We rent class sets of programmable robots to schools, and they come back scuffed, jammed and worn.
We need a two-wheeled line-following robot car that carries a BBC micro:bit V2.

1. Volume is 2,000 a year. It is a cheap product, and cost matters more than looks.
2. It fits a case compartment of 180 x 150 x 100 mm and weighs at most 300 g.
3. The micro:bit plugs in and out without tools: card 51.6 mm wide, 1.6 mm thick, edge contacts at 1.27 mm pitch.
4. It runs on one of our 18650 cells (3.7 V, 2.5 Ah, 18.4 x 65 mm) for an hour of driving, and recharges overnight from our 5 V micro-USB leads. A cell put in backwards does no harm.
5. It reaches at least 0.3 m/s, follows 19 mm black tape, and crosses 1 mm mat edges and 5-degree ramps.
6. Pupils hold the wheels still and lean on it. A stalled wheel, or 50 N pressed down over the axle, leaves no damage. Pressing the power switch with 10 N must not push the sensors onto the floor.
7. One switch stops all motion.
8. Later lessons add two more small motors and at least six hobby servos with 2.54 mm plugs.
9. Drive units and wheels interchange with our other kits: body section 22.5 x 18.8 mm, shaft 5.4 mm with flats 3.6 mm apart, two 3 mm holes 17.5 mm apart and 20 mm from the axle.
10. Every piece of the drive that wears can be ordered singly and fitted at our depot, which has hand tools, a soldering iron and an arbor press.
11. Use is indoors, at 10 to 35 °C, on dusty floors.
12. The maker is a general small-products firm with a toolroom, sheet metal, machining, plastics, printing and electronics assembly, plus outside moulders, foundries, rubber, board and catalogue suppliers.

---

**What the floor and the pupils ask**

I plan for 260 g, or 2.55 N. Summing the pieces puts the centre of mass about 18 mm ahead of the axle, an estimate to be weighed. A third floor contact 48 mm ahead then carries 18/48, or 37.5%: 0.96 N. The driven wheels share 1.59 N.

- Mat edge: a 12 mm ball meeting a 1 mm step needs 0.956 x tan(acos(5/6)) = 0.63 N. That takes a grip coefficient of 0.63/1.59 = 0.40, so the tyres are rubber.
- Wheel torque for that step: 0.63 x 0.033 / 2 = 0.010 N m each. The 5-degree ramp needs less (0.22 N in all).
- Leaning: 50 N over the axle puts 25 N on each wheel; over one motor, 50 x 106.8 / 132.6 = 40 N on the nearer.
- Stall: 1.8 A from a full cell at 4.2 V is 7.6 W in a 17 g motor, so the electronics must end it.

**The board is the chassis**

| Choice | Taken | Alternative | Why it loses |
|---|---|---|---|
| Frame | 1.6 mm circuit board | 3 mm acrylic plate under it | 19 g and another piece; 50 N amid the board bends it to about 25 x 66.3 / 40.5 = 41 MPa, averaged over its length; the peak at the screws is to be worked out |
| Drive position | Motors upright over the axle | Lying backwards | Length becomes 97.4 + 53.6 = 151 mm, over the limit |
| | | Lying forwards | Moves two 17 g motors 38 mm ahead; the nose takes about 48% of the weight and the wheels lose grip |
| Third contact | Ball castor | Swivelling wheel | Its trail kicks the nose sideways at each reversal |
| Gearbox | Own moulded pieces | Sealed catalogue gearmotor | Saves moulds, but no single gear can be ordered |

The contents set the board's size. The card socket is 56.4 mm wide, so the board is 56. Along its length lie the socket (8.4), the cell holder (76) and 9 mm for switch, charging socket and supply terminal: 95 mm with gaps.

**Seeing the line, and keeping the sensors off the floor**

Five sensors at 10 mm pitch sit 90 mm ahead of the axle. Tape 19 mm wide covers at least one wherever it lies under the row, and at 0.4 m/s the row sees a bend 0.2 s before the axle reaches it.

The bar hangs on two M3 screws ending in nylon dome nuts 4 mm above the floor. A push of 2.55 x 30 / 30.6 = 2.5 N on the switch dips the nose onto them. The lowest corner of the bar's switches then still clears by about 1 mm. By then the robot leans about 9.6°, which leaves its weight some 48 mm behind the nuts and the switch's knob 10.3 mm ahead of them. It tips over them at about 2.55 x 48 / 10.3 = 12 N.

**48:1 inside the kits' gearbox section**

A size 130 motor turns at about 5,500 rpm. On 66 mm wheels, 48:1 gives 115 rpm and 0.40 m/s. The train is 8:24 into a crown gear, which turns the drive through a right angle, then 15:30, 15:30 and 9:36 at module 0.5. All three spur pairs have 45 teeth in total, so they share one 11.25 mm centre distance and need only two axes.

| At each wheel | Needed | Available |
|---|---|---|
| Torque | 0.010 N m at the mat edge | 0.03 running, 0.064 stalled |

Stalled, the last mesh carries 0.064/0.009 = 7.1 N. With all of it at the tip of one output-gear tooth (root 0.73 mm, height 1.19, width 1.95), bending is about 49 MPa, against about 65 for acetal; the sharp root's notch and repeated stalls must still be added. This is the weakest mesh. Acetal and nylon gears alternate, because like plastics wear faster on each other.

The output shaft is acetal round a 2 mm hardened pin. With 40 N at the wheel, the pin is loaded most in the housing wall, 17.1 mm inboard: at most 684 N mm / 0.785 mm³ = 871 MPa, about half of hardened 100Cr6's yield.

**Holding the drives square**

Each bracket is a 2 mm walled sleeve with a 5.8 mm foot under the board. Two M3 screws enter heat-set inserts. A 2.8 mm peg in a 3 mm hole and a ledge along the board's edge keep the wheel straight. The pocket has 0.2 mm play per side, taken up by eight ribs that bite 0.05 mm, so drive units from other kits can vary a little. A screw clamps the gearbox's nose tab.

**Pieces and how they are made**

| Piece (per robot) | Material | Process | What it asks of the shape |
|---|---|---|---|
| Driver board, sensor bar (1 each) | FR4 | Etched, placed, reflowed | Flat; all holes through |
| Brackets (1 per hand) | PLA | Filament printing | No tools for two handed parts; the foot can stay solid |
| Gearbox case, lid (2 each) | ABS | Injection moulding | 1.4 mm walls, 0.6° draft, a window under the strap lug's barb |
| Pinion, second gear, output gear, inner shaft (2 each) | Acetal | Injection moulding | Gates clear of neighbours |
| Crown and third gear (2 each) | PA6 | Injection moulding | As above |
| Motor strap (2) | TPU | Injection moulding | Slides form the windows |
| Wheel hub (2) | ABS | Injection moulding | Slides form the tyre bed |
| Tyre (2) | Natural rubber | Rubber moulding | Must stretch off a core |

At 4,000 of each drive piece a year, moulds should pay. Motors, pins, castor, cell holder, card socket, terminals, headers and fasteners are bought.

**Power and wires**

The cell feeds the motors through a fuse, polarity guard and protection circuit. A jam guard turns off a stalled motor's bridge after about a second. The slide switch cuts motors and servos together. The charger gives 0.6 A. A two-way terminal also accepts 5 V.

Each side has a four-way terminal: two ways for its drive motor, two for an added one. Eight servo positions stand on two 3 x 4 headers. Motor leads are tied to the can, so a tug does not reach the solder tabs. Seven jumpers run from the header over the cell and under the board to the sensor bar.

**Building and repairing**

1. Solder the boards and screw on the castor.
2. Fill the gearbox case from its open side: inner shaft, crown and second gear, then the motor with its pinion, then third and output gear. Close the lid with two screws. Hook on the strap, solder the leads and draw the tie.
3. Push each gearmotor down into its bracket, drive the tab screw, and screw the brackets to the board.
4. Hang the sensor bar, connect wires, press on the wheels, and fit cell and card.

For repair, the wheel pulls off and exposes the tab screw; with its leads unclamped, the drive then lifts out. The tie is cut and renewed. The second gear is captive between two pieces pressed on the axle pin, so changing it needs the arbor press.

**Check against the brief**

- Size: met, 160 x 131 x 87 mm in 180 x 150 x 100. Mass: met, about 260 g of 300 by summing.
- Card: met, its 51.6 x 1.6 mm edge pushes into an 80-way socket of 1.27 mm pitch.
- One hour: not shown. Both motors at running torque take about 0.95 A each. The 0.25 A of logic comes through the 5 V step-up and costs the cell about 0.38 A: 2.5/2.28 = 1.1 h, before lamps, bridge logic and cell wear; the current must be measured.
- Overnight charge: met, 2.5/0.6 = 4.2 h plus the final taper. Reversed cell: guarded, to be tested.
- Speed: 0.40 m/s at 3.7 V and about 0.34 at 3.2 V by calculation, against 0.3; to be measured under load.
- Tape: to be tested. Mat edges and ramps: to be tested; the torque suffices by calculation, but grip on dusty floors is unproven and must reach 0.40.
- Stalled wheel: to be tested once the tooth sum is complete. 50 N over the axle: the pin holds by calculation; board, brackets and screw joints to be worked out and tested.
- 10 N on the switch: to be tested; by calculation it tips at about 12 N, or 10.8 at the knob's front edge, a thin margin on an estimated centre of mass; the nuts must move forward.
- One switch: met; the wheels coast to rest.
- Added motors and servos: connections met, two and eight. The 5 V supply gives only 1.2 A, shared with the logic and lamps, or under 0.2 A for each of six servos, less than a loaded one takes: missed, and the converter must grow.
- Interchange: section 22.5 x 18.8 mm, shaft 5.4 with flats 3.6 apart, and 3 mm holes 17.5 apart, 20 from the axle, met; fit with the other kits' wheels and drive units to be tested.
- Single spares: met, with the press for the axle and the motor pinion.
- Temperature: not shown; motor heat in the PLA at 35 °C must be worked out. Dust: to be tested; hair can clog the castor, which must open for cleaning.
- Cost: not costed; pieces and moulds must be priced before release.

Weak spots still open, awaiting your answer:

- PLA softens near 60 °C, so sets must not stay in a hot van unless the brackets become ABS.
- There is no cover, and the looping leads can snag; they need clips.
- A wheel forced round by hand can overload the gear teeth; it needs a slipping clutch.
- About 6.5 N directly on the sensor row tips it to the floor; stops must go ahead of it.
- Stall torque from both motors (0.128 N m) exceeds the weight's 0.046 N m about the axle, so a full-power start can lift the nose. The pulse generator must enforce a ramp.
- Without encoders, straight running relies on the line.

design.py (build123d, millimetres) builds the pieces and their assembly, and ends with product, the parts list, where each made piece names the folder of its shop programs. Its other words: bodies: what moves as one, the first standing still; joins: how the copies of a body hold; joints: a tree, each at 0 in the pose drawn; holds_by: the pair that keeps a setting, or hand, or load; stops: copies that meet at the end of a range; couples: gears, screws, belts and cables; rolls: how it runs on the floor; cables: drawn only; order: each copy with the way it comes from, and how far; show: about six seconds of the product at work; slack: loose by nature, but captive; along: threaded on before the wire is fixed; yearly: how many are made in a year; spec: the ratings, loads, sizes and flows of such a product; drives: what moves each axis. Part 1 of 2:

FILE: design.py
"""Two-wheeled micro:bit line follower. x runs along the axle to the left wheel, the nose points to -y."""

from functools import cache
from math import acos, cos, dist, pi, radians, sin, sqrt, tan

from build123d import *


# ---------------------------------------------------------------- layout
WHEEL_D = 66
AXLE_Z = WHEEL_D / 2
DRIVE_X = 40.5  # parting plane of each gearbox
WHEEL_X = 66.3  # middle of each wheel
PCB = 1.6
DECK_Z = 24  # top of the driver board
BAR_Z = 14  # top of the sensor bar
MOUNT_X, MOUNT_REAR_Y, MOUNT_FRONT_Y = 24, -8, -72  # M3 pattern 48 x 64
M3_CLEAR, M2_CLEAR = 3.2, 2.2
INNER_MOUNT, FOOT_PEG, FOOT_PEG_HOLE = (14.5, -1), (6, -8), 3  # each bracket's second screw and its peg
M3_NUT, LOCK_NUT_H, DOME_NUT_H = (3, 5.5, 2.4), 4, 6  # thread, across flats, height
INSERT_D, INSERT_L = 4, 4  # M3 heat-set insert
BOARD_NUT, BOARD_NUT_HOLE = (2, 5.5, 1.5), 3.7  # M2 broaching nut: thread, diameter, height
SPACER_H = 10
DRAFT = 0.6

# ---------------------------------------------------------------- gearbox (x across, y to the motor, z to the wheel)
BOX_W, BOX_HALF, BOX_NOSE, BOX_TOP, BOX_WALL, BOX_CORNER, BOX_SHOULDER = 22.5, 9.4, 11.2, 25.8, 1.4, 4.5, 0.7
ROOM_HALF = BOX_HALF - BOX_WALL
NECK_TOP, NECK_R, NECK_FLAT, NECK_WALL = 37, 11.15, 8.7, 1.05
TAB_W, TAB_L, TAB_HALF, TAB_HOLE, TAB_HOLE_Y = 5, 5, 1.3, 2.3, -13.7
LUG_W, LUG_Y, LUG_L, LUG_TOP, BARB_L, BARB_UNDER = 3, 32.5, 2.2, 11.1, 1.2, 9.7
BOLT_HOLES, BOLT_D = [(s * 8.75, 20) for s in (-1, 1)], 3  # TT motor pattern, 17.5 apart
BOX_SCREWS, BOX_PILOT = [(s * 5.7, 23.2) for s in (-1, 1)], 1.6
NOSE_PEGS, TOP_PEGS = [(s * 8.4, -8.4) for s in (-1, 1)], [(s * 9, 23.8) for s in (-1, 1)]
PEG_D, PEG_H = 1.8, 2.5
NUB_D, NUB_H = 4, 2  # locating boss
PIN_D, PIN_PRESS, PIN_SLIP, PIN_RUN = 2, 1.92, 2.04, 2.15  # bores: on a knurl, locating, running
KNURL_D, KNURL_ROOT, KNURL_L = 2.12, 1.88, 5  # straight knurl of the motor shaft and the axle pin
GEAR_PIN_L, GEAR_PIN_Z = 18, -8.2
AXLE_IN, AXLE_OUT = 13, 17  # the axle pin's ends, from the parting plane
AXLE_PIN_L = AXLE_IN + AXLE_OUT
SHAFT_D, SHAFT_FLATS, SHAFT_TIP, SHAFT_ROUND, SHAFT_BORE = 5.4, 3.6, 18.5, 10.3, 5.7  # TT motor shaft
SHAFT_GAUGE, SHAFT_CORE = 14.5, 1.2  # where its drafted sizes hold; the hole in its tip

# Gear train 24/8 x 30/15 x 30/15 x 36/9 = 48
MODULE, CROWN_MODULE, PRESSURE, BACKLASH = 0.5, 0.6, radians(20), 0.12
MOTOR_TEETH, CROWN_TEETH, SMALL_TEETH, LARGE_TEETH, LAST_TEETH, OUTPUT_TEETH = 8, 24, 15, 30, 9, 36
MOTOR_SHIFT, SMALL_SHIFT, LAST_SHIFT = 0.35, 0.2, 0.5
MOTOR_TIP_R, LAST_TIP_R, OUTPUT_TIP_R = 3.15, 2.97, 9.29
GEAR_Y = MODULE * (SMALL_TEETH + LARGE_TEETH) / 2
CROWN_Z = (-5.0, -3.4, 1.3)  # back, face of the disc, end of its pinion
CROWN_R = (7, 8)  # inner and outer end of the teeth
CROWN_TIP_Z, CROWN_TOOTH = -1.95, ((1.25, 0.4), (1.85, 0.25))  # root and tip width at each end
CROWN_FLOAT, NOSE_PLAY = 0.05, 0.03  # over its seat; round the motor's nose
BACKSTOP_T, BACKSTOP_L = 1, 3  # the rib behind the mesh; the crown's gate passes between it and the seat
COLLAR_D, COLLAR_H = 4, 0.6  # thrust collar of the crown gear; the third gear's gate passes outside it
SECOND_Z = (-1.1, 1.0, 5.5)  # back and face of the wheel, end of its pinion
THIRD_Z = (3.65, 5.1, 7.85)
OUTPUT_Z = (5.65, 7.6, 7.85)  # back and face of the wheel, thrust ring
FLANGE_Z = (6.65, 7.85)  # thrust flange of the inner shaft
FLOAT = 0.15  # end play of each gear
HUB_D, THRUST_D = 6.8, 8
PINION_L = 4.5

# ---------------------------------------------------------------- motor, size 130 (z from its front face to the rear)
CAN_D, CAN_FLATS, CAN_L, CAN_WALL = 20, 15, 19.5, 0.6
CAP_TOP, CAP_BOSS_D, CAP_BOSS_H, NOSE_D, NOSE_H = 24.8, 9.8, 2, 6, 1.6
ROTOR_FRONT, ROTOR_REAR, BUSH_D = -8.5, 27.8, 2.06
DIMPLE_D, DIMPLE_Z, CAP_GROOVE = 2.2, 2.2, (2.4, 0.5)
STACK_D, STACK_Z, COMMUTATOR_D, COMMUTATOR_Z = 12.4, (4, 13), 4, (16.5, 22.9)
BRUSH_X, BRUSH_TIP_Y, BRUSH_Z, BRUSH_W, BRUSH_T = 5.9, 10, 20.8, 1.8, 0.3
STRAP_T, STRAP_W, STRAP_RING, STRAP_HOLE, STRAP_BEND, STRAP_END_Y = 0.8, 9.6, 16, 10, 2.25, 28
STRAP_HALF, STRAP_CORNER = NECK_FLAT + 0.05, 2
STRAP_WINDOW, STRAP_HOOK_Y = (LUG_W + 0.4, 4), LUG_Y + 0.4  # each leg is stretched by 0.4
TIE_Z, TIE_W, TIE_T = 16, 2.5, 1
TIE_HEADS = [Location((8.3, -8.6), 43), Location((9.8, 7.6), -62)]  # right, left
LEAD_D, LEAD_Y = 1.6, 8.5

# ---------------------------------------------------------------- wheel (z outward)
RIM_HALF, FLANGE_R, FLANGE_T, BARREL_R, BARREL_WALL = 13, 27, 1.4, 25.4, 1.5
FACE = [(0, 10.8), (6, 10.8), (9, 12.6), (10.5, 12.6), (22.5, 11), (23.4, RIM_HALF)]  # dished spoke face: r, z
FACE_T, FACE_BLEND = 2.4, 3
SPOKES, SPOKE_W, WINDOW_R = 5, 10.5, (11.5, 22)
BOSS_D, BOSS_END, BORE_D, BORE_FLATS = 9, -14.8, SHAFT_D + 0.1, SHAFT_FLATS + 0.1  # fits the TT motor shaft
CRUSH_D, CRUSH_BITE, CRUSH_L, CRUSH_RAMP = 0.6, 0.04, 5.5, 1.2  # four ribs in the bore grip the shaft
RIB_T = 1.3
WALL_BLEND, RIB_BLEND = 1, 0.75  # inside corners behind the spoke face, and the ribs' roots
TYRE_HALF, TYRE_WALL, TYRE_STRETCH = 13.5, 2.4, 0.75
TREADS, GROOVE_W, GROOVE_DEEP, GROOVE_Z, ZIGZAG = 24, 1, 0.8, 5, 0.9

# ---------------------------------------------------------------- bracket (x outward, z from the floor)
SLEEVE_WALL, SLEEVE_PLAY, SLEEVE_TOP, SLEEVE_SLOT, SLEEVE_CORNER = 2, 0.2, 40.6, 13.4, 1
SLEEVE_X, SLEEVE_Y = BOX_HALF + SLEEVE_PLAY + SLEEVE_WALL, BOX_W / 2 + SLEEVE_PLAY + SLEEVE_WALL
SLEEVE_BOTTOM, SLEEVE_BEVEL, LEDGE_PLAY, PEG_PLAY = 16.6, 3, 0.1, 0.1
FOOT = [(21, -SLEEVE_Y), (18.5, -11.2), (3, -11.2), (3, -5), (11, 3.5), (25, 10)]  # its free side, from front to rear
GRIP_D, GRIP_BITE, GRIP_RAMP, GRIP_X, GRIP_Y = 1.4, 0.05, 2, 5, 8.9  # eight ribs in the pocket take up the gearbox's play
TAB_SCREW_L, TAB_PILOT = 9.5, 1.8

# ---------------------------------------------------------------- driver board and what it carries
DECK_W, DECK_FRONT, DECK_REAR, DECK_CORNER = 56, -82, 13, 2.5
PITCH, POST, POST_HOLE, STRIP_H, POST_UP, POST_DOWN = 2.54, 0.64, 1.0, 2.5, 8.5, 3  # 0.1 inch headers
ROWS_X = [17.6 - k * PITCH for k in range(3)]  # signal, supply, ground
GPIO_WAYS, GPIO_Y = 9, -23.1
SERVO_WAYS, SERVO_Y = 4, -40.1
AUX_WAYS, AUX_AT = 3, (-16, -70)
TERMINAL_PITCH, TERMINAL_DEEP, TERMINAL_H, TERMINAL_PIN, TERMINAL_HOLE, ENTRY_Z = 5, 7.6, 10, 1, 1.3, 3.4
MOTOR_TERMINAL_AT, POWER_TERMINAL_AT = (23.2, -57.5), (16.2, -78.1)
SWITCH_AT, SWITCH_BODY, SWITCH_THROW, SWITCH_PITCH = (-14.5, -78.6), (8.6, 4, 3.5), 2, 2.5
USB_AT, USB_BODY, USB_MOUTH = (3.2, -79.9), (7.5, 5.2, 2.5), (6.9, 1.85)  # micro-USB B
USB_LEGS, USB_LEG_HOLE = [(s * 3.6, y) for s in (-1, 1) for y in (-0.4, 1.9)], 1
USB_WAYS, USB_PITCH, USB_TAIL = 5, 0.65, 1
CELL_D, CELL_L, CELL_Y, CELL_UP = 18.4, 65, -35, 11.6  # 18650
HOLDER_L, HOLDER_W, HOLDER_H, HOLDER_END, HOLDER_PIN_Y, HOLDER_BAY = 76, 20.8, 15, 5.2, 36, 18.7
LEAF_W, LEAF_T, LEAF_ROOT, LEAF_PRELOAD, LEAF_PIN_W = 5, 0.3, 1.5, 0.7, 1.2  # the end walls stop the cell before a leaf comes free
CARD_W, CARD_H, CARD_Y, CARD_UP = 51.6, 42, 8, 6.5  # micro:bit edge, 1.27 pitch
SOCKET = (56.4, 8.4, 13)
CASTOR_Y, CASTOR_HOLES, CASTOR_FLANGE, BALL_D = -48, 11.5, 3, 12
CASTOR_SCREWS = [(0, CASTOR_Y + s * CASTOR_HOLES) for s in (-1, 1)]
MOUNTS = [(s * MOUNT_X, y) for y in (MOUNT_REAR_Y, MOUNT_FRONT_Y) for s in (-1, 1)]
INNER_MOUNTS, FOOT_PEGS = ([(s * x, y) for s in (-1, 1)] for x, y in (INNER_MOUNT, FOOT_PEG))

# ---------------------------------------------------------------- sensor bar (parts up, origin between its slots)
BAR_W, BAR_FRONT, BAR_REAR, BAR_CORNER = 64, -25.4, 3, 1
BAR_SLOT_X, BAR_SLOT_L, NOTCH_Y, NOTCH_W, NOTCH_DEEP = 21.5, 17.5, -12.6, 3, 6
SENSORS_X, SENSOR_Y, LAMP_Y, LAMP_HOLE = [10 * k for k in range(-2, 3)], -17.6, -22.4, 2
BAR_WAYS, BAR_HEADER_Y, BAR_HEADER_UP, BAR_FOOT_Y = 9, -5.5, 1.45, -9.5
SIDE_SWITCH, SIDE_SWITCH_AT = (3, 7, 3.2), (30.3, -20.2)  # calibration button on the right, dark/light switch on the left
PLUG_W, PLUG_L, JUMPER_D = 2.5, 14, 1.3

BOTTOM = (Align.CENTER, Align.CENTER, Align.MIN)
TOP = (Align.CENTER, Align.CENTER, Align.MAX)


def row(ways, pitch):
    """Offsets of a row of ways about its middle."""
    return [(k - (ways - 1) / 2) * pitch for k in range(ways)]


def polar(r, angle):
    return r * cos(angle), r * sin(angle)


def turned(profile):
    """A solid of revolution about z from (r, z) corners."""
    with BuildPart() as body:
        with BuildSketch(Plane.XZ):
            Polygon(*profile, align=None)
        revolve(axis=Axis.Z)
    return body.part


def posts(places, d, start, length, draft=DRAFT):
    """Round pins along z that narrow from d at their start."""
    with BuildPart() as pins:
        with BuildSketch(Plane.XY.offset(start)):
            with Locations(*places):
                Circle(d / 2)
        extrude(amount=abs(length), dir=(0, 0, 1 if length > 0 else -1), taper=draft)
    return pins.part


def knurl(start, length, ridges=12):
    """A straight knurl on a 2 mm shaft."""
    with BuildPart() as band:
        with BuildSketch(Plane.XY.offset(start)):
            Polygon(*[polar((KNURL_D, KNURL_ROOT)[k % 2] / 2, k * pi / ridges) for k in range(2 * ridges)], align=None)
        extrude(amount=length)
    return band.part


def double_flat(d, flats):
    with BuildSketch() as outline:
        Circle(d / 2)
        Rectangle(d + 1, flats, mode=Mode.INTERSECT)
    return outline.sketch


# ================================================================ gearbox
def box_outline(inset=0.0):
    with BuildSketch() as outline:
        with Locations((0, (BOX_TOP - BOX_NOSE) / 2)):
            Rectangle(BOX_W - 2 * inset, BOX_TOP + BOX_NOSE - 2 * inset)
        fillet(outline.vertices().group_by(Axis.Y)[0], BOX_CORNER - inset)
        if inset < BOX_SHOULDER:
            fillet(outline.vertices().group_by(Axis.Y)[-1], BOX_SHOULDER - inset)
    return outline.sketch


def neck(inset, start, end):
    """Half of the motor's sleeve, along y."""
    with BuildPart() as sleeve:
        with BuildSketch(Plane.XZ.offset(-start)):
            add(double_flat(2 * (NECK_R - inset), 2 * (NECK_FLAT - inset)))
            split(bisect_by=Plane.XZ, keep=Keep.BOTTOM)
        extrude(amount=start - end)
    return sleeve.part


@cache
def gearbox_half():
    """What case and lid share: shell, corner bosses, neck, strap lug and nose tab."""
    with BuildPart() as room:
        extrude(box_outline(BOX_WALL), ROOM_HALF, taper=DRAFT)
        fillet(room.edges().group_by(Axis.Z)[-1], BOX_WALL / 3)
        for places, d in ((BOLT_HOLES, 5.4), (TOP_PEGS, 5.4), (BOX_SCREWS, 4.4), (NOSE_PEGS, 4)):
            add(posts(places, d, ROOM_HALF, -ROOM_HALF), mode=Mode.SUBTRACT)
    with BuildPart() as sleeve:
        add(neck(0, BOX_TOP - 1, NECK_TOP))
        add(neck(NECK_WALL, BOX_TOP - 1, NECK_TOP), mode=Mode.SUBTRACT)
        with BuildSketch():
            Rectangle(2 * BOX_W, 2 * NECK_TOP)
        extrude(amount=BOX_HALF, taper=DRAFT, mode=Mode.INTERSECT)
    with BuildPart() as half:
        extrude(box_outline(), BOX_HALF, taper=DRAFT)
        fillet(half.edges().group_by(Axis.Z)[-1], 0.4)
        add(sleeve.part)
        add(room.part, mode=Mode.SUBTRACT)
        with BuildSketch(Plane.YZ):  # strap lug, with a ramp and a barb
            Polygon((LUG_Y, NECK_FLAT - 0.5), (LUG_Y + LUG_L, NECK_FLAT - 0.5), (LUG_Y + LUG_L, BARB_UNDER), (LUG_Y + 0.6, LUG_TOP),
                    (LUG_Y - BARB_L, LUG_TOP), (LUG_Y - BARB_L, BARB_UNDER), (LUG_Y, BARB_UNDER), align=None)
        extrude(amount=LUG_W / 2, both=True)
        with Locations((0, LUG_Y - BARB_L / 2, BARB_UNDER)):  # window for the steel that forms the barb
            Box(LUG_W, BARB_L, 3, align=TOP, mode=Mode.SUBTRACT)
        with BuildSketch():  # nose tab
            with Locations((0, -BOX_NOSE - TAB_L / 2 + 0.5)):
                RectangleRounded(TAB_W, TAB_L + 1, 0.5)
            with Locations((0, TAB_HOLE_Y)):
                Circle(TAB_HOLE / 2, mode=Mode.SUBTRACT)
        extrude(amount=TAB_HALF)
        with Locations((0, BOX_TOP - BOX_WALL / 2)):  # pilot for the motor's nose
            Cylinder(NOSE_D / 2 + NOSE_PLAY, BOX_WALL + 0.4, rotation=(90, 0, 0), mode=Mode.SUBTRACT)
        add(posts(BOLT_HOLES, BOLT_D + 0.2, 0, BOX_HALF), mode=Mode.SUBTRACT)
        add(turned([(0, ROOM_HALF), (SHAFT_BORE / 2 + 0.3, ROOM_HALF), (SHAFT_BORE / 2, ROOM_HALF + 0.3), (SHAFT_BORE / 2, BOX_HALF), (0, BOX_HALF)]), mode=Mode.SUBTRACT)
    return half.part


def pin_seat(mouth, floor):
    """A blind hole with its lead-in; the gear pin is shut in between two of them."""
    r = PIN_SLIP / 2
    return Pos(0, GEAR_Y) * turned([(0, mouth), (r + 0.3, mouth), (r, mouth + 0.3), (r, floor), (0, floor)])


def make_gearbox_case():
    seat = -CROWN_Z[0] + CROWN_FLOAT
    with BuildPart() as case:
        add(gearbox_half())
        add(posts([(0, GEAR_Y)], 5, ROOM_HALF, seat - ROOM_HALF, draft=2))
        with BuildSketch(Plane.XY.offset(ROOM_HALF)):  # backs the crown gear where the pinion drives it
            with Locations((0, GEAR_Y + CROWN_R[1])):
                Rectangle(BACKSTOP_T, BACKSTOP_L, align=(Align.CENTER, Align.MAX))
        extrude(amount=ROOM_HALF - seat, dir=(0, 0, -1), taper=DRAFT)
        add(pin_seat(seat, -GEAR_PIN_Z), mode=Mode.SUBTRACT)
        add(posts(BOX_SCREWS, BOX_PILOT + 0.1, 0, ROOM_HALF), mode=Mode.SUBTRACT)
        add(posts(NOSE_PEGS + TOP_PEGS, PEG_D, 0, -PEG_H, draft=3))
    return case.part


def make_gearbox_lid():
    with BuildPart() as lid:
        add(gearbox_half())
        add(posts([(0, GEAR_Y)], NUB_D, BOX_HALF, NUB_H, draft=2))
        fillet(lid.edges().group_by(Axis.Z)[-1], 0.4)
        add(pin_seat(ROOM_HALF, GEAR_PIN_Z + GEAR_PIN_L + 0.3), mode=Mode.SUBTRACT)
        add(posts(BOX_SCREWS, M2_CLEAR + 0.15, 0, BOX_HALF), mode=Mode.SUBTRACT)
        add(posts(NOSE_PEGS + TOP_PEGS, PEG_D + 0.1, 0, 2 * PEG_H), mode=Mode.SUBTRACT)
    return lid.part


def teeth(module, count, shift, toward, gap=False, tip=None, thin=BACKLASH / 2):
    """An involute gear's outline, with a tooth (or a gap) toward the angle given."""
    pitch = module * count / 2
    base, root, tip = pitch * cos(PRESSURE), pitch - module * (1.3 - shift), tip or pitch + module * (1 + shift)
    involute = lambda a: tan(a) - a
    half = lambda r: (pi / 2 + 2 * shift * tan(PRESSURE) - thin / module) / count + involute(PRESSURE) - involute(acos(min(1, base / r)))
    flank = [max(base, root), (2 * max(base, root) + tip) / 3, tip]
    edges = []
    for k in range(count):
        middle = radians(toward) + (k + 0.5 * gap) * 2 * pi / count
        point = lambda r, side, turn=0: polar(r, middle + turn + side * half(r))
        for side in (-1, 1):
            edges.append(Edge.make_three_point_arc(*[point(r, side) for r in flank]))
            if base > root:
                edges.append(Edge.make_line(point(root, side), point(base, side)))
        edges += [Edge.make_line(point(tip, -1), point(tip, 1)), Edge.make_line(point(root, 1), point(root, -1, 2 * pi / count))]
    with BuildSketch() as outline:
        make_face(edges)
    return outline.sketch


def bore(d, start, end, lead=0.2):
    """A through hole with a lead-in at its start."""
    return turned([(0, start), (d / 2 + lead, start), (d / 2, start + lead), (d / 2, end), (0, end)])


def make_motor_pinion():
    with BuildPart() as pinion:
        extrude(teeth(CROWN_MODULE, MOTOR_TEETH, MOTOR_SHIFT, -90, tip=MOTOR_TIP_R), PINION_L)
        add(bore(PIN_PRESS, 0, PINION_L), mode=Mode.SUBTRACT)
    return pinion.part


def make_crown_gear():
    back, face, end = CROWN_Z
    with BuildPart() as tooth:
        for r, (root, tip) in zip(CROWN_R, CROWN_TOOTH):
            with BuildSketch(Plane.YZ.offset(r)):
                Polygon((-root / 2, face), (root / 2, face), (tip / 2, CROWN_TIP_Z), (-tip / 2, CROWN_TIP_Z), align=None)
        loft()
    with BuildPart() as gear:
        add(posts([(0, 0)], 2 * CROWN_R[1] + 0.2, back, face - back, draft=0))
        with PolarLocations(0, CROWN_TEETH, start_angle=90 + 180 / CROWN_TEETH):
            add(tooth.part)
        extrude(Pos(0, 0, face) * teeth(MODULE, SMALL_TEETH, SMALL_SHIFT, -90), end - face)
        add(posts([(0, 0)], COLLAR_D, end, COLLAR_H, draft=2))
        add(bore(PIN_RUN, back, end + COLLAR_H), mode=Mode.SUBTRACT)
    return gear.part


def make_second_gear():
    back, face, end = SECOND_Z
    with BuildPart() as gear:
        extrude(Pos(0, 0, back) * teeth(MODULE, LARGE_TEETH, -SMALL_SHIFT, 90, gap=True), face - back)
        extrude(Pos(0, 0, face) * teeth(MODULE, SMALL_TEETH, SMALL_SHIFT, 90), end - face)
        add(bore(PIN_RUN, back, end), mode=Mode.SUBTRACT)
    return gear.part


def make_third_gear():
    back, face, end = THIRD_Z
    foot = CROWN_Z[2] + COLLAR_H + FLOAT
    with BuildPart() as gear:
        extrude(Pos(0, 0, back) * teeth(MODULE, LARGE_TEETH, -SMALL_SHIFT, -90, gap=True), face - back)
        extrude(Pos(0, 0, face) * teeth(MODULE, LAST_TEETH, LAST_SHIFT, -90, tip=LAST_TIP_R, thin=0), end - face)
        add(posts([(0, 0)], HUB_D, back, foot - back, draft=2))
        add(bore(PIN_RUN, foot, end), mode=Mode.SUBTRACT)
    return gear.part


def drafted(size, z):
    """A size of the shaft, or of the wheel's bore, at z."""
    return size + 2 * (SHAFT_GAUGE - z) * tan(radians(DRAFT))


def shaft_end(start):
    """The journal and the double flat that carries a wheel."""
    r, flat = lambda z: drafted(SHAFT_D, z) / 2, lambda z: drafted(SHAFT_FLATS, z) / 2
    with BuildPart() as shaft:
        add(turned([(0, start), (r(start), start), (r(SHAFT_TIP - 0.5), SHAFT_TIP - 0.5), (r(SHAFT_TIP) - 0.4, SHAFT_TIP), (0, SHAFT_TIP)]))
        with BuildSketch(Plane.YZ):
            Polygon((flat(SHAFT_ROUND), SHAFT_ROUND), (SHAFT_D, SHAFT_ROUND), (SHAFT_D, SHAFT_TIP), (flat(SHAFT_TIP) - 0.3, SHAFT_TIP), (flat(SHAFT_TIP - 0.5), SHAFT_TIP - 0.5), align=None)
            mirror(about=Plane.YZ)
        extrude(amount=SHAFT_D, both=True, mode=Mode.SUBTRACT)
    return shaft.part


def axle_seat(mouth, floor):
    """A close way in for the axle pin, the seat of its knurl, and the core hole beyond."""
    r, neck = PIN_PRESS / 2, floor - KNURL_L - 0.3
    way = PIN_SLIP / 2 + (neck - mouth) * tan(radians(DRAFT))
    return turned([(0, mouth), (way + 0.2, mouth), (way, mouth + 0.2), (PIN_SLIP / 2, neck), (r, floor - KNURL_L), (r, floor),
                   (SHAFT_CORE / 2, floor), (SHAFT_CORE / 2 + (SHAFT_TIP - floor) * tan(radians(DRAFT)), SHAFT_TIP), (0, SHAFT_TIP)])


def make_output_gear():
    back, face, ring = OUTPUT_Z
    with BuildPart() as gear:
        extrude(Pos(0, 0, back) * teeth(MODULE, OUTPUT_TEETH, -LAST_SHIFT, 90, gap=True, tip=OUTPUT_TIP_R), face - back)
        add(posts([(0, 0)], THRUST_D, face, ring - face, draft=0))
        add(shaft_end(ring))
        add(axle_seat(back, AXLE_OUT), mode=Mode.SUBTRACT)
    return gear.part


def make_inner_shaft():
    foot, (back, ring) = -SECOND_Z[0] + FLOAT, FLANGE_Z
    with BuildPart() as shaft:
        add(turned([(0, foot), (SHAFT_D / 2 - 0.2, foot), (SHAFT_D / 2 - 0.1, back), (THRUST_D / 2, back), (THRUST_D / 2, ring), (0, ring)]))
        add(shaft_end(ring))
        add(axle_seat(foot, AXLE_IN), mode=Mode.SUBTRACT)
    return shaft.part


def make_motor_strap():
    flat, drop = STRAP_HALF - STRAP_BEND, BOX_TOP + CAP_TOP - STRAP_END_Y
    with BuildPart() as strap:
        with BuildSketch(Plane.XZ):
            with Locations((0, -drop)):
                RectangleRounded(2 * (STRAP_HALF + STRAP_T), 2 * (drop + STRAP_T), STRAP_BEND + STRAP_T)
                RectangleRounded(2 * (flat + STRAP_BEND), 2 * drop, STRAP_BEND, mode=Mode.SUBTRACT)
                Rectangle(4 * STRAP_HALF, 2 * drop, align=(Align.CENTER, Align.MAX), mode=Mode.SUBTRACT)
        extrude(amount=STRAP_W / 2, both=True)
        fillet(strap.edges().group_by(Axis.Z)[0].filter_by(Axis.X), STRAP_CORNER)
        with BuildSketch():
            Circle(STRAP_RING / 2)
            Rectangle(2 * flat, STRAP_RING, mode=Mode.INTERSECT)
        extrude(amount=STRAP_T)
        Hole(STRAP_HOLE / 2, depth=1)
        with BuildSketch(Plane.YZ):
            with Locations((0, STRAP_HOOK_Y - BOX_TOP - CAP_TOP)):
                Rectangle(*STRAP_WINDOW, align=(Align.CENTER, Align.MIN))
        extrude(amount=2 * STRAP_HALF, both=True, mode=Mode.SUBTRACT)
    return strap.part


# ================================================================ motor (bought)
def make_motor_can():
    with BuildPart() as can:
        extrude(double_flat(CAN_D, CAN_FLATS), CAN_L)
        fillet(can.edges().group_by(Axis.Z)[0], 0.8)
        extrude(Pos(0, 0, CAN_WALL) * double_flat(CAN_D - 2 * CAN_WALL, CAN_FLATS - 2 * CAN_WALL), CAN_L, mode=Mode.SUBTRACT)
        Cylinder(NOSE_D / 2, NOSE_H, align=TOP)
        Hole(BUSH_D / 2, depth=2)
        with Locations(*[(s * CAN_D / 2, 0, CAN_L) for s in (-1, 1)]):  # notches that clock the end cap
            Box(2, 3, 2, align=TOP, mode=Mode.SUBTRACT)
        with Locations(*[Location((s * CAN_D / 2, 0, DIMPLE_Z), (0, 90, 0)) for s in (-1, 1)]):  # dimples that stop the magnets
            Cylinder(DIMPLE_D / 2, CAN_WALL, mode=Mode.SUBTRACT)
    return can.part


def make_motor_magnet():
    with BuildPart() as magnet:
        with BuildSketch(Plane.XY.offset(STACK_Z[0] - 1.5)):
            Circle(CAN_D / 2 - CAN_WALL)
            Circle(STACK_D / 2 + 0.4, mode=Mode.SUBTRACT)
            Polygon((0, 0), (CAN_D / 2, -CAN_D / 2), (CAN_D / 2, CAN_D / 2), align=None, mode=Mode.INTERSECT)
        extrude(amount=STACK_Z[1] - STACK_Z[0] + 3)
    return magnet.part


def make_motor_brush():
    """Solder tab and leaf in one strip; the leaf lies on the commutator."""
    touch = COMMUTATOR_D / 2
    path = [(BRUSH_X, BRUSH_TIP_Y), (BRUSH_X, 5), (touch, 2.5), (touch, -2)]
    with BuildPart() as brush:
        with BuildSketch():
            Polygon(*path[::-1], *[(x + BRUSH_T, y - 0.15 * (0 < k < 3)) for k, (x, y) in enumerate(path)], align=None)
        extrude(amount=BRUSH_W / 2, both=True)
        with Locations(Location((BRUSH_X, BRUSH_TIP_Y - BRUSH_W / 2, 0), (0, 90, 0))):  # eye for the lead
            Hole(BRUSH_W / 4, depth=1)
    return brush.part


BRUSH_PLACES = [Location((0, 0, BRUSH_Z), (0, turn, 0)) for turn in (0, 180)]


def make_motor_cap():
    with BuildPart() as cap:
        extrude(Pos(0, 0, CAN_L) * double_flat(CAN_D, CAN_FLATS), CAP_TOP - CAN_L)
        fillet(cap.edges().group_by(Axis.Z)[-1], 1.6)
        with Locations((0, 0, CAP_TOP)):
            Cylinder(CAP_BOSS_D / 2, CAP_BOSS_H, align=BOTTOM)
        fillet(cap.edges().group_by(Axis.Z)[-1], 0.5)
        extrude(Pos(0, 0, CAN_L) * double_flat(CAN_D - 3, CAN_FLATS - 3), COMMUTATOR_Z[1] + FLOAT - CAN_L, mode=Mode.SUBTRACT)
        with BuildSketch(Plane.XY.offset(CAN_L)):  # keys in the can's notches
            Circle(CAN_D / 2)
            Circle(CAN_D / 2 - 1.5, mode=Mode.SUBTRACT)
            Rectangle(CAN_D, 3, mode=Mode.INTERSECT)
        extrude(amount=-2)
        with Locations(*[(s * CAN_D / 2, 0, CAN_L) for s in (-1, 1)]):  # grooves for the tool that closes the can
            Box(2 * CAP_GROOVE[1], CAP_GROOVE[0], CAP_TOP - CAN_L, align=BOTTOM, mode=Mode.SUBTRACT)
        Hole(BUSH_D / 2, depth=ROTOR_REAR)
        with Locations(*BRUSH_PLACES):
            add(make_motor_brush(), mode=Mode.SUBTRACT)
    return cap.part


def make_motor_rotor():
    with BuildPart() as rotor:
        with BuildSketch(Plane.XY.offset(STACK_Z[0])):  # three-pole stack
            Circle(STACK_D / 2)
            Circle(STACK_D / 2 - 1, mode=Mode.SUBTRACT)
            with PolarLocations(STACK_D / 2, 3, start_angle=60):
                Rectangle(3, 1.6, mode=Mode.SUBTRACT)
            with PolarLocations(2.8, 3):
                Rectangle(5.4, 1.8)
            Circle(2)
        extrude(amount=STACK_Z[1] - STACK_Z[0])
        r, c = PIN_D / 2, COMMUTATOR_D / 2
        add(knurl(ROTOR_FRONT, KNURL_L))
        add(turned([(0, ROTOR_FRONT + KNURL_L), (r, ROTOR_FRONT + KNURL_L), (r, CAN_WALL + FLOAT), (1.6, CAN_WALL + FLOAT), (1.6, COMMUTATOR_Z[0]),
                    (c, COMMUTATOR_Z[0]), (c, COMMUTATOR_Z[1]), (r, COMMUTATOR_Z[1]), (r, ROTOR_REAR), (0, ROTOR_REAR)]))
    return rotor.part


def make_motor_coil():
    height = STACK_Z[1] - STACK_Z[0]
    with BuildPart() as coil:
        with BuildSketch(Plane.YZ.offset(2.1)):
            with Locations((0, sum(STACK_Z) / 2)):
                RectangleRounded(5.4, height + 3.6, 2)
                Rectangle(1.8, height, mode=Mode.SUBTRACT)
        extrude(amount=2.3)
    return coil.part


def make_cable_tie(head):
    """Drawn tight round the can, both legs of the strap and both leads."""
    leg, lead = STRAP_HALF + STRAP_T, BRUSH_X + BRUSH_T / 2
    r = CAN_D / 2
    shoulder, eye = polar(r, radians(40)), (lead + LEAD_D / 2 + 0.2, LEAD_Y + LEAD_D / 2 + 0.1)
    with BuildSketch() as inside:
        with BuildLine():
            ThreePointArc((shoulder[0], -shoulder[1]), (r, 0), shoulder)
            Polyline(shoulder, eye, (STRAP_W / 2, leg), (0, leg))
            Polyline((shoulder[0], -shoulder[1]), (STRAP_W / 2, -leg), (0, -leg))
            mirror(about=Plane.YZ)
        make_face()
    with BuildPart() as tie:
        with BuildSketch():
            offset(inside.sketch, TIE_T)
            add(inside.sketch, mode=Mode.SUBTRACT)
        extrude(amount=TIE_W / 2, both=True)
        with BuildSketch(Plane.XY):  # head
            with Locations(head):
                RectangleRounded(4.4, 3.2, 0.6)
            add(inside.sketch, mode=Mode.SUBTRACT)
        extrude(amount=TIE_W / 2 + 0.8, both=True)
    return tie.part


# ================================================================ wheel
def hub_windows():
    with BuildSketch() as windows:
        Circle(WINDOW_R[1])
        Circle(WINDOW_R[0], mode=Mode.SUBTRACT)
        with PolarLocations(WINDOW_R[1] / 2, SPOKES):
            Rectangle(WINDOW_R[1] + 2, SPOKE_W, mode=Mode.SUBTRACT)
        fillet(windows.vertices(), 1)
    return windows.sketch


def make_wheel_hub():
    seat, stop = RIM_HALF - FLANGE_T, DRIVE_X + SHAFT_TIP - WHEEL_X
    inner = BARREL_R - BARREL_WALL
    under = [(r, z - FACE_T) for r, z in FACE[1:-1]]
    with BuildPart() as hub:
        add(turned([*FACE, (FLANGE_R - 0.5, RIM_HALF), (FLANGE_R, RIM_HALF - 0.5), (FLANGE_R, seat + 0.1), (BARREL_R, seat),
                    (BARREL_R, -seat), (FLANGE_R, -seat - 0.1), (FLANGE_R, 0.5 - RIM_HALF), (FLANGE_R - 0.5, -RIM_HALF), (inner + 0.15, -RIM_HALF), (inner - 0.15, under[-1][1]),
                    *under[::-1], (BOSS_D / 2 + 0.1, under[0][1]), (BOSS_D / 2 - 0.2, BOSS_END), (0, BOSS_END)]))
        fillet([e for e in hub.edges().filter_by(GeomType.CIRCLE) if (round(e.radius, 1), round(e.center().Z, 1)) in FACE[1:4]], FACE_BLEND)
        corners = [(BOSS_D / 2 + 0.1, under[0][1]), *under, (inner - 0.15, under[-1][1])]
        fillet([e for e in hub.edges().filter_by(GeomType.CIRCLE) if any(dist((e.radius, e.arc_center.Z), c) < 0.01 for c in corners)], WALL_BLEND)
        with BuildPart(mode=Mode.PRIVATE) as rib:
            with BuildSketch(Plane.XZ):
                Polygon((BOSS_D / 2 - 1, -2), (BOSS_D / 2 + 1, -2), (WINDOW_R[0], 4), (inner + 0.5, 4), (inner + 0.5, under[-1][1] + 1),
                        *[(r, z + 1) for r, z in under[::-1]], (BOSS_D / 2 - 1, under[0][1] + 1), align=None)
            extrude(amount=RIB_T, both=True)
            with BuildSketch(Plane.XY.offset(RIM_HALF)):
                Rectangle(3 * FLANGE_R, RIB_T + 0.15)
            extrude(amount=-2 * RIM_HALF, taper=DRAFT, mode=Mode.INTERSECT)
        with PolarLocations(0, SPOKES):
            add(rib.part)
        fillet(hub.edges(Select.NEW), RIB_BLEND)
        extrude(hub_windows(), RIM_HALF, mode=Mode.SUBTRACT)
        mouth = BOSS_END + WHEEL_X - DRIVE_X
        extrude(Pos(0, 0, BOSS_END) * double_flat(drafted(BORE_D, mouth), drafted(BORE_FLATS, mouth)), stop - BOSS_END, taper=DRAFT, mode=Mode.SUBTRACT)
        chamfer(hub.faces().sort_by(Axis.Z)[0].inner_wires()[0].edges(), 0.4)
        across, along = (drafted(size, SHAFT_TIP) / 2 - CRUSH_BITE + CRUSH_D / 2 for size in (SHAFT_D, SHAFT_FLATS))
        end = CRUSH_D / 2 - CRUSH_L * tan(radians(DRAFT))
        with Locations(*[(x, y, stop) for x, y in ((across, 0), (-across, 0), (0, along), (0, -along))]):
            add(turned([(0, 0), (CRUSH_D / 2, 0), (end, -CRUSH_L), (end / 3, -CRUSH_L - CRUSH_RAMP), (0, -CRUSH_L - CRUSH_RAMP)]))
        add(posts([(0, 0)], SHAFT_FLATS - 0.8, stop, under[0][1] - stop), mode=Mode.SUBTRACT)
    return hub.part


def tyre_section(sink=0.0):
    """The tread's outline in r and z, from the crown out to the side wall."""
    r = WHEEL_D / 2 - sink
    return [(r, 0), (r - 0.2, 4.5), (r - 0.8, 9), (r - 1.9, 11.9 - sink / 2), (29.2, TYRE_HALF - sink)]


def make_tyre():
    bead, seat = BARREL_R - TYRE_STRETCH, RIM_HALF - FLANGE_T
    crown, lining = tyre_section(), WHEEL_D / 2 - TYRE_WALL
    flip = lambda p: (p[0], -p[1])
    with BuildPart() as shoulder_groove:
        floor = tyre_section(GROOVE_DEEP)[1:]
        with BuildSketch(Plane.XZ):
            Polygon((floor[0][0], GROOVE_Z), *floor[1:], (floor[-1][0], TYRE_HALF + 1), (WHEEL_D / 2 + 1, TYRE_HALF + 1), (WHEEL_D / 2 + 1, GROOVE_Z), align=None)
        extrude(amount=GROOVE_W / 2, both=True)
    step = 2 * pi / TREADS * WHEEL_D / 2
    with BuildPart() as crown_grooves:  # one pitch: two zigzags and the slanted groove between them
        with BuildSketch(Plane.YZ.offset(WHEEL_D / 2 - GROOVE_DEEP - 0.25)):
            for side in (-1, 1):
                for way in (-1, 1):
                    middle, end = (way * step / 4, side * GROOVE_Z), (way * step / 2, side * GROOVE_Z - ZIGZAG)
                    SlotCenterPoint(middle, end, GROOVE_W)
            SlotCenterPoint((-step / 4, 0), (-step / 2, GROOVE_Z - ZIGZAG), GROOVE_W * 0.9)
        extrude(amount=2)
    with BuildSketch(Plane.XZ) as section:
        with BuildLine():
            ThreePointArc(flip(crown[2]), crown[0], crown[2])
            ThreePointArc((lining - 0.6, -8), (lining, 0), (lining - 0.6, 8))
            for f in (lambda p: p, flip):
                ThreePointArc(*map(f, crown[2:]))
                Polyline(*map(f, [crown[-1], (FLANGE_R + 0.9, TYRE_HALF), (FLANGE_R + 0.1, RIM_HALF - 0.4), (FLANGE_R + 0.1, seat), (bead, seat), (bead, seat - 2), (FLANGE_R + 0.6, seat - 2)]))
                ThreePointArc(*map(f, [(FLANGE_R + 0.6, seat - 2), (lining - 1.5, 9.7), (lining - 0.6, 8)]))
        make_face()
    pitch = 360 / TREADS
    with BuildPart() as sector:  # one pitch of the tread
        revolve(Rot(0, 0, -0.3 * pitch) * section.sketch, axis=Axis.Z, revolution_arc=pitch)
        for turn in (0, pitch):
            add(crown_grooves.part, rotation=(0, 0, turn), mode=Mode.SUBTRACT)
        add(shoulder_groove.part, rotation=(0, 0, pitch / 2), mode=Mode.SUBTRACT)
        add(shoulder_groove.part, rotation=(180, 0, 0), mode=Mode.SUBTRACT)
    sectors = [Rot(0, 0, k * pitch) * sector.part.solid() for k in range(TREADS)]
    with BuildPart() as tyre:
        add(sectors[0].fuse(*sectors[1:], glue=True))
    return tyre.part


# ================================================================ brackets
def grip_rib(start):
    """An upright rib of the bracket's pocket, with a ramp at its top."""
    r, top = GRIP_D / 2, SLEEVE_TOP - 0.6
    return turned([(0, start), (r, start), (r, top - GRIP_RAMP), (r / 3, top), (0, top)])


@cache
def make_left_bracket():
    floor, under = AXLE_Z - BOX_NOSE, DECK_Z - PCB
    wall, ledge, rear = DRIVE_X - SLEEVE_X, DECK_W / 2 + LEDGE_PLAY, FOOT[-1][1]
    with BuildPart() as bracket:
        with BuildSketch(Plane.XY.offset(SLEEVE_BOTTOM)):
            with Locations((DRIVE_X, 0)):
                RectangleRounded(2 * SLEEVE_X, 2 * SLEEVE_Y, SLEEVE_CORNER)
        extrude(amount=SLEEVE_TOP - SLEEVE_BOTTOM)
        with BuildSketch(Plane.XY.offset(SLEEVE_BOTTOM)):  # foot under the board
            Polygon(*FOOT[::-1], (wall + SLEEVE_CORNER, -SLEEVE_Y), (wall + SLEEVE_CORNER, rear), align=None)
        extrude(amount=under - SLEEVE_BOTTOM)
        with Locations((ledge, -SLEEVE_Y, under)):  # ledge along the board's edge
            Box(wall + SLEEVE_CORNER - ledge, SLEEVE_Y + rear, PCB - 0.2, align=Align.MIN)
        r = FOOT_PEG_HOLE / 2 - PEG_PLAY
        with Locations((*FOOT_PEG, under)):  # keeps the wheel square to the board
            add(turned([(0, 0), (r, 0), (r, PCB - 0.5), (r - 0.3, PCB - 0.2), (0, PCB - 0.2)]))
        with BuildSketch(Plane.YZ):
            Polygon((SLEEVE_BEVEL - SLEEVE_Y, SLEEVE_BOTTOM), (-SLEEVE_Y, SLEEVE_BOTTOM + SLEEVE_BEVEL), (-SLEEVE_Y, SLEEVE_BOTTOM), align=None)
            mirror(about=Plane.YZ)
        extrude(amount=DRIVE_X + SLEEVE_X, mode=Mode.SUBTRACT)
        with BuildPart(mode=Mode.SUBTRACT) as pocket:  # fits the TT gearbox
            with Locations((DRIVE_X, 0, floor)):
                Box(2 * (SLEEVE_X - SLEEVE_WALL), 2 * (SLEEVE_Y - SLEEVE_WALL), SLEEVE_TOP - floor, align=BOTTOM)
            fillet(pocket.edges().group_by(Axis.Z)[0].filter_by(Axis.X), BOX_CORNER - 0.5)
        chamfer(bracket.faces().sort_by(Axis.Z)[-1].inner_wires()[0].edges(), 0.5)
        with BuildSketch(Plane.YZ.offset(DRIVE_X)):  # way down for the shaft and the wheel's boss
            with Locations((0, AXLE_Z + SLEEVE_SLOT / 2)):
                SlotCenterToCenter(SLEEVE_SLOT, SLEEVE_SLOT, rotation=90)
        extrude(amount=SLEEVE_X, both=True, mode=Mode.SUBTRACT)
        sunk = GRIP_D / 2 - GRIP_BITE
        with Locations((DRIVE_X, 0)):
            with GridLocations(2 * (BOX_HALF + sunk), 2 * GRIP_Y, 2, 2):
                add(grip_rib(floor - 1))
            with GridLocations(2 * GRIP_X, BOX_W + 2 * (sunk - GRIP_X * tan(radians(DRAFT))), 2, 2):
                add(grip_rib(floor + 1))
        seat = DRIVE_X - TAB_HALF
        with BuildSketch(Plane.XZ):  # the screw's head clamps the nose tab on the end of this channel
            Polygon((seat, SLEEVE_BOTTOM), (DRIVE_X + SLEEVE_X, SLEEVE_BOTTOM), (DRIVE_X + SLEEVE_X, floor), (seat - 0.4, floor), (seat, floor - 0.4), align=None)
        extrude(amount=TAB_W / 2 + SLEEVE_PLAY, both=True, mode=Mode.SUBTRACT)
        with Locations(Plane.YZ.offset(seat) * Pos(0, AXLE_Z + TAB_HOLE_Y)):
            Hole(TAB_PILOT / 2, depth=TAB_SCREW_L - 1)
        with Locations((MOUNT_X, MOUNT_REAR_Y, under), (*INNER_MOUNT, under)):  # inserts, on which the board bears
            Hole(INSERT_D / 2, depth=INSERT_L + 1)
    return bracket.part


def make_right_bracket():
    with BuildPart() as bracket:
        add(make_left_bracket().mirror(Plane.YZ))
    return bracket.part


# ================================================================ boards
GPIO_POSTS = [[(-x, GPIO_Y - d) for d in row(GPIO_WAYS, PITCH)] for x in ROWS_X]
SERVO_POSTS = {s: [[(s * x, SERVO_Y - d) for d in row(SERVO_WAYS, PITCH)] for x in ROWS_X] for s in (-1, 1)}
AUX_POSTS = [(AUX_AT[0] + d, AUX_AT[1]) for d in row(AUX_WAYS, PITCH)]
MOTOR_WAYS = {s: [(s * MOTOR_TERMINAL_AT[0], MOTOR_TERMINAL_AT[1] - d) for d in row(4, TERMINAL_PITCH)] for s in (-1, 1)}
POWER_WAYS = [(POWER_TERMINAL_AT[0] + d, POWER_TERMINAL_AT[1]) for d in row(2, TERMINAL_PITCH)]
SWITCH_PINS = [(SWITCH_AT[0] + d, SWITCH_AT[1]) for d in row(3, SWITCH_PITCH)]
HOLDER_PINS = [(0, CELL_Y + s * HOLDER_PIN_Y) for s in (-1, 1)]
HOLDER_HOLE = 1.6
USB_PINS = [(USB_AT[0] + x, USB_AT[1] + y) for x, y in USB_LEGS]


def make_driver_board():
    with BuildPart() as board:
        with BuildSketch():
            with Locations((0, (DECK_FRONT + DECK_REAR) / 2)):
                RectangleRounded(DECK_W, DECK_REAR - DECK_FRONT, DECK_CORNER)
            for places, d in ((MOUNTS + INNER_MOUNTS, M3_CLEAR), (FOOT_PEGS, FOOT_PEG_HOLE), (CASTOR_SCREWS, BOARD_NUT_HOLE), (HOLDER_PINS, HOLDER_HOLE), (USB_PINS, USB_LEG_HOLE),
                              (sum(GPIO_POSTS + SERVO_POSTS[-1] + SERVO_POSTS[1], AUX_POSTS + SWITCH_PINS), POST_HOLE),
                              (MOTOR_WAYS[-1] + MOTOR_WAYS[1] + POWER_WAYS, TERMINAL_HOLE)):
                with Locations(*places):
                    Circle(d / 2, mode=Mode.SUBTRACT)
        extrude(amount=PCB)
    return board.part


def make_sensor_bar():
    with BuildPart() as bar:
        with BuildSketch() as outline:
            with Locations((0, (BAR_FRONT + BAR_REAR) / 2)):
                Rectangle(BAR_W, BAR_REAR - BAR_FRONT)
            with Locations(*[(s * BAR_W / 2, NOTCH_Y) for s in (-1, 1)]):
                SlotOverall(2 * NOTCH_DEEP, NOTCH_W, mode=Mode.SUBTRACT)
            fillet([v for v in outline.vertices() if abs(v.X) > BAR_W / 2 - 0.1], BAR_CORNER)
            with Locations(*[(s * BAR_SLOT_X, 0) for s in (-1, 1)]):
                SlotOverall(BAR_SLOT_L, M3_CLEAR, mode=Mode.SUBTRACT)
            with Locations(*[(x, LAMP_Y) for x in SENSORS_X]):
                Circle(LAMP_HOLE / 2, mode=Mode.SUBTRACT)
        extrude(amount=PCB)
    return bar.part


# ================================================================ bought parts on the boards (z = 0 on the board's top)
def make_cell():
    r = CELL_D / 2
    return turned([(0, 0), (r - 0.4, 0), (r, 0.5), (r, CELL_L - 1.7), (r - 0.4, CELL_L - 1.2), (3.3, CELL_L - 1.2), (3.3, CELL_L), (0, CELL_L)])


def make_cell_holder():
    inside = HOLDER_L / 2 - HOLDER_END
    side = [(inside + 2, HOLDER_H + 1), (inside, HOLDER_H - 1), (inside, 9), (28.5, 9), (26.5, HOLDER_H - 0.2), (14, HOLDER_H - 0.2), (12, 9)]  # a clip near each end
    with BuildPart() as holder:
        with BuildSketch(Plane.XZ) as end:
            Rectangle(HOLDER_W, HOLDER_H, align=(Align.CENTER, Align.MIN))
            fillet(end.vertices().group_by(Axis.Y)[-1], 2)
        extrude(amount=HOLDER_L / 2, both=True)
        with Locations((0, 0, CELL_UP + (HOLDER_BAY - CELL_D) / 2)):
            Cylinder(HOLDER_BAY / 2, 2 * inside, rotation=(90, 0, 0), mode=Mode.SUBTRACT)
        with BuildSketch(Plane.YZ):
            Polygon(*side[::-1], *[(-y, z) for y, z in side], align=None)
        extrude(amount=HOLDER_W, both=True, mode=Mode.SUBTRACT)
        with Locations(*[(0, s * (HOLDER_L / 2 - HOLDER_END / 2), LEAF_ROOT) for s in (-1, 1)]):  # slots for the contacts
            Box(LEAF_W + 0.4, HOLDER_END, HOLDER_H, align=BOTTOM, mode=Mode.SUBTRACT)
        with Locations(*[(0, s * HOLDER_PIN_Y) for s in (-1, 1)]):  # each is held over its whole width
            Box(LEAF_W, LEAF_T, LEAF_ROOT, align=BOTTOM, mode=Mode.SUBTRACT)
        with Locations(*[(x, y - CELL_Y) for x, y in CASTOR_SCREWS]):  # recesses over the castor's nuts
            Hole(3, depth=1.8)
    return holder.part


def make_cell_contact():
    """A leaf that rises from its pin, turns over and presses on the end of the cell; drawn as it stands without the cell."""
    t, y, nose = LEAF_T, HOLDER_PIN_Y, CELL_L / 2 - LEAF_PRELOAD
    with BuildPart() as contact:
        with BuildSketch(Plane.YZ):
            Polygon((y + t / 2, 0.3), (y + t / 2, HOLDER_H - 0.8), (y - 0.7, HOLDER_H), (y - 1.8, HOLDER_H), (nose, CELL_UP + 0.5), (nose, CELL_UP - 0.5), (nose + 1, CELL_UP - 3),
                    (nose + 1 + t, CELL_UP - 3), (nose + t, CELL_UP - 0.4), (nose + t, CELL_UP + 0.4), (y - 1.65, HOLDER_H - t), (y - 0.8, HOLDER_H - t), (y - t / 2, HOLDER_H - 0.9), (y - t / 2, 0.3), align=None)
        extrude(amount=LEAF_W / 2, both=True)
        with Locations((0, y, LEAF_ROOT)):
            Box(LEAF_PIN_W, t, LEAF_ROOT + POST_DOWN, align=TOP)
    return contact.part


def make_card_socket():
    with BuildPart() as socket:
        Box(*SOCKET, align=BOTTOM)
        chamfer(socket.edges().group_by(Axis.Z)[-1], 0.6)
        with Locations((0, 0, CARD_UP)):
            Box(CARD_W + 0.3, PCB - 0.04, SOCKET[2], align=BOTTOM, mode=Mode.SUBTRACT)
        chamfer(socket.faces().sort_by(Axis.Z)[-1].inner_wires()[0].edges(), 0.7)
        with Locations(*[(0, s * SOCKET[1] / 2, 0) for s in (-1, 1)]):  # relief over the solder tails
            Box(CARD_W, 2, 2, align=BOTTOM, mode=Mode.SUBTRACT)
    return socket.part


CARD_RINGS = [(x, 7.4) for x in (-21.4, -11.4, 0, 11.4, 21.4)]
CARD_CRYSTALS = [(-6.5, 33), (-12, 23.5)]
CARD_PASSIVES = [(-18.5, 26, 3), (-19, 21, 4), (-8, 20.5, 2), (-15, 12, 4), (5, 34.5, 3), (6, 30, 3), (14, 32, 4), (20, 25, 3), (11, 21.5, 4), (12, 15, 3)]  # middle of each row, and its count


def make_controller_card():
    """x across, y up from the contact edge, z toward the robot's nose."""
    chips = [(-12, 29, 7, 7, 0.9), (13, 27, 5, 5, 0.9), (0, 21, 10, 10, 2.6), (-18, 15, 2, 2, 1), (-9, 16, 3, 3, 1), (-1, 32, 4, 3, 1.2), (11, 38, 4.5, 4.5, 2), (19, 17, 3, 3, 1)]
    with BuildPart() as card:
        with BuildSketch() as outline:
            Rectangle(CARD_W, CARD_H, align=(Align.CENTER, Align.MIN))
            fillet(outline.vertices().group_by(Axis.Y)[-1], 3)
            chamfer(outline.vertices().group_by(Axis.Y)[0], 1)
            with Locations(*CARD_RINGS):
                Circle(2, mode=Mode.SUBTRACT)
        extrude(amount=PCB / 2, both=True)
        for x, y, w, h, t in chips:  # processors, speaker, motion sensor, microphone, regulator, reset button
            with Locations((x, y, PCB / 2)):
                Box(w, h, t, align=BOTTOM)
        with Locations(*[(x, y, PCB / 2) for x, y in CARD_CRYSTALS]):
            Box(2, 1.6, 0.6, align=BOTTOM)
        for x, y, count in CARD_PASSIVES:
            with Locations((x, y, PCB / 2)):
                with GridLocations(1.5, 0, count, 1):
                    Box(0.8, 1.6, 0.6, align=BOTTOM)
        with Locations((0, 23, -PCB / 2)):  # display and two buttons
            with GridLocations(4, 4, 5, 5):
                Box(1, 1.8, 0.6, align=TOP)
            with GridLocations(40, 0, 2, 1):
                Box(6, 6, 3, align=TOP)
                Cylinder(1.7, 4.3, align=TOP)
    return card.part

def make_usb_socket():
    """Its mouth looks toward -y."""
    w, deep, h = USB_BODY
    with BuildPart() as socket:
        with BuildSketch(Plane.XZ) as shell:
            Rectangle(w, h, align=(Align.CENTER, Align.MIN))
            chamfer(shell.vertices().group_by(Axis.Y)[0], 0.9)
            fillet(shell.vertices().group_by(Axis.Y)[-1], 0.5)
        extrude(amount=deep / 2, both=True)
        with BuildSketch(Plane.XZ.offset(deep / 2)) as mouth:
            with Locations((0, h / 2)):
                Rectangle(*USB_MOUTH)
            chamfer(mouth.vertices().group_by(Axis.Y)[0], 0.75)
            with Locations((0, h / 2 + 0.3)):
                Rectangle(5, 0.6, mode=Mode.SUBTRACT)
        extrude(amount=-3.6, mode=Mode.SUBTRACT)
        with Locations(*[(s * 2.2, -0.6, h) for s in (-1, 1)]):  # latch windows
            Box(0.9, 1, 0.9, mode=Mode.SUBTRACT)
    return socket.part


def make_charging_socket():
    """Its shell stands in the board on four legs, and its five tails lie on their lands."""
    with BuildPart() as socket:
        add(make_usb_socket())
        with Locations(*[(x, y, USB_BODY[2] / 2) for x, y in USB_LEGS]):
            Box(0.3, 0.8, USB_BODY[2] / 2 + PCB + 0.2, align=TOP)
        with Locations(*[(x, (USB_BODY[1] + USB_TAIL) / 2) for x in row(USB_WAYS, USB_PITCH)]):
            Box(0.25, USB_TAIL, 0.15, align=BOTTOM)
    return socket.part


def make_card_battery_socket():  # JST PH, two ways
    with BuildPart() as socket:
        Box(7.9, 7.4, 4.8, align=BOTTOM)
        with Locations((0, 1.2, 2.4)):
            Box(6, 5, 3.4, mode=Mode.SUBTRACT)
        with Locations((0, 1.7, 4.5)):
            Box(2.6, 4, 1, mode=Mode.SUBTRACT)
    return socket.part


def terminal(ways):
    """A rising-clamp block of 5 mm pitch; wires enter from -y."""
    half = TERMINAL_DEEP / 2
    with BuildPart() as block:
        with BuildSketch(Plane.YZ):
            Polygon((-half, 0), (half, 0), (half, 5.5), (2.2, TERMINAL_H), (-2.6, TERMINAL_H), (-half, 6.4), align=None)
        extrude(amount=ways * TERMINAL_PITCH / 2 + 0.1, both=True)
        with Locations(*[(x, 0) for x in row(ways, TERMINAL_PITCH)]):
            with Locations((0, 0, TERMINAL_H)):
                Hole(1.8, depth=3)
            Hole(TERMINAL_PIN / 2, depth=TERMINAL_H)
            with Locations((0, -half / 2 + 1, ENTRY_Z)):
                Box(3.2, half + 2, 3.6, mode=Mode.SUBTRACT)
        with Locations(*[(x, 0, TERMINAL_H) for x in row(ways - 1, TERMINAL_PITCH)]):  # grooves between the ways
            Box(0.4, TERMINAL_DEEP, 0.8, mode=Mode.SUBTRACT)
    return block.part


def make_motor_terminal():
    return terminal(4)


def make_power_terminal():
    return terminal(2)


def make_terminal_clamp():
    """Screw, cage and solder pin of one way."""
    r, top = TERMINAL_PIN / 2, TERMINAL_H - 0.5
    with BuildPart() as clamp:
        add(turned([(0, -POST_DOWN), (r, -POST_DOWN), (r, TERMINAL_H - 3), (1.7, TERMINAL_H - 3), (1.7, top), (0, top)]))
        with Locations((0, 0, ENTRY_Z)):
            Box(3.2, 3, 3.6)
            Box(2.4, 3, 2.4, mode=Mode.SUBTRACT)
        with Locations((0, 0, top)):
            Box(0.6, 4, 1.4, mode=Mode.SUBTRACT)
    return clamp.part


def make_switch_body():
    w, deep, h = SWITCH_BODY
    with BuildPart() as body:
        Box(w, deep, h, align=BOTTOM)
        with Locations((0, 0, h)):
            Box(2 + SWITCH_THROW, 2.1, 0.4, align=TOP, mode=Mode.SUBTRACT)
        with Locations((0, 0, h - 0.4)):
            Box(5.4 + SWITCH_THROW, 3.1, 1.1, align=TOP, mode=Mode.SUBTRACT)
        with Locations(*[(x, 0) for x in row(3, SWITCH_PITCH)]):
            Box(0.6, 0.4, POST_DOWN, align=TOP)
    return body.part


def make_switch_slider():
    h = SWITCH_BODY[2]
    with BuildPart() as slider:
        with Locations((0, 0, h - 0.45)):
            Box(5, 3, 1, align=TOP)
            Box(2, 2, 2.6, align=BOTTOM)
    return slider.part


def make_side_switch():
    """The case of the sensor bar's button and of its slide switch; the knob looks toward +x."""
    with BuildPart() as case:
        Box(*SIDE_SWITCH, align=BOTTOM)
        chamfer(case.edges().filter_by(Axis.Z), 0.3)
        with Locations((SIDE_SWITCH[0] / 2, 0, SIDE_SWITCH[2] / 2)):
            Box(2, 3.4, 1.8, mode=Mode.SUBTRACT)
    return case.part


def make_side_knob(wide):
    with BuildPart() as knob:
        with BuildSketch(Plane.YZ.offset(SIDE_SWITCH[0] / 2 - 1)):
            with Locations((0, SIDE_SWITCH[2] / 2)):
                RectangleRounded(wide, 1.7, 0.3)
        extrude(amount=2.3)
    return knob.part


def strip(ways):
    """The insulator of one header row, along x."""
    with BuildPart() as body:
        with BuildSketch():
            with Locations(*[(x, 0) for x in row(ways, PITCH)]):
                Polygon(*[(sx * a, sy * b) for sx, sy, order in ((1, 1, 1), (-1, 1, -1), (-1, -1, 1), (1, -1, -1)) for a, b in ((PITCH / 2, PITCH / 2 - 0.35), (PITCH / 2 - 0.35, PITCH / 2))[::order]], align=None)
                Rectangle(POST - 0.02, POST - 0.02, mode=Mode.SUBTRACT)
        extrude(amount=STRIP_H)
    return body.part


def make_header_posts(ways):
    with BuildPart() as pins:
        with Locations(*[(x, 0, -POST_DOWN) for x in row(ways, PITCH)]):
            Box(POST, POST, POST_DOWN + POST_UP, align=BOTTOM)
    return pins.part


def make_angled_posts():
    """The sensor bar's header: each post steps down to its solder foot."""
    low, high, tip = BAR_HEADER_UP - POST / 2, BAR_HEADER_UP + POST / 2, BAR_HEADER_Y - STRIP_H / 2 + POST_UP
    knee = BAR_FOOT_Y + 2
    with BuildPart() as pins:
        with BuildSketch(*[Plane.YZ.offset(x) for x in row(BAR_WAYS, PITCH)]):
            Polygon((BAR_FOOT_Y, 0), (knee, 0), (knee, low), (tip, low), (tip, high), (knee - POST, high), (knee - POST, POST), (BAR_FOOT_Y, POST), align=None)
        extrude(amount=POST / 2, both=True)
    return pins.part


def make_jumper_socket():
    with BuildPart() as plug:
        Box(PLUG_W, PLUG_W, PLUG_L, align=BOTTOM)
        Box(POST - 0.02, POST - 0.02, 7, align=BOTTOM, mode=Mode.SUBTRACT)
        with Locations((0, 0, PLUG_L)):
            Box(1.7, 1.7, 3, align=TOP, mode=Mode.SUBTRACT)
        with Locations((PLUG_W / 2, 0, 6)):  # latch window
            Box(0.8, 1.2, 2, mode=Mode.SUBTRACT)
    return plug.part
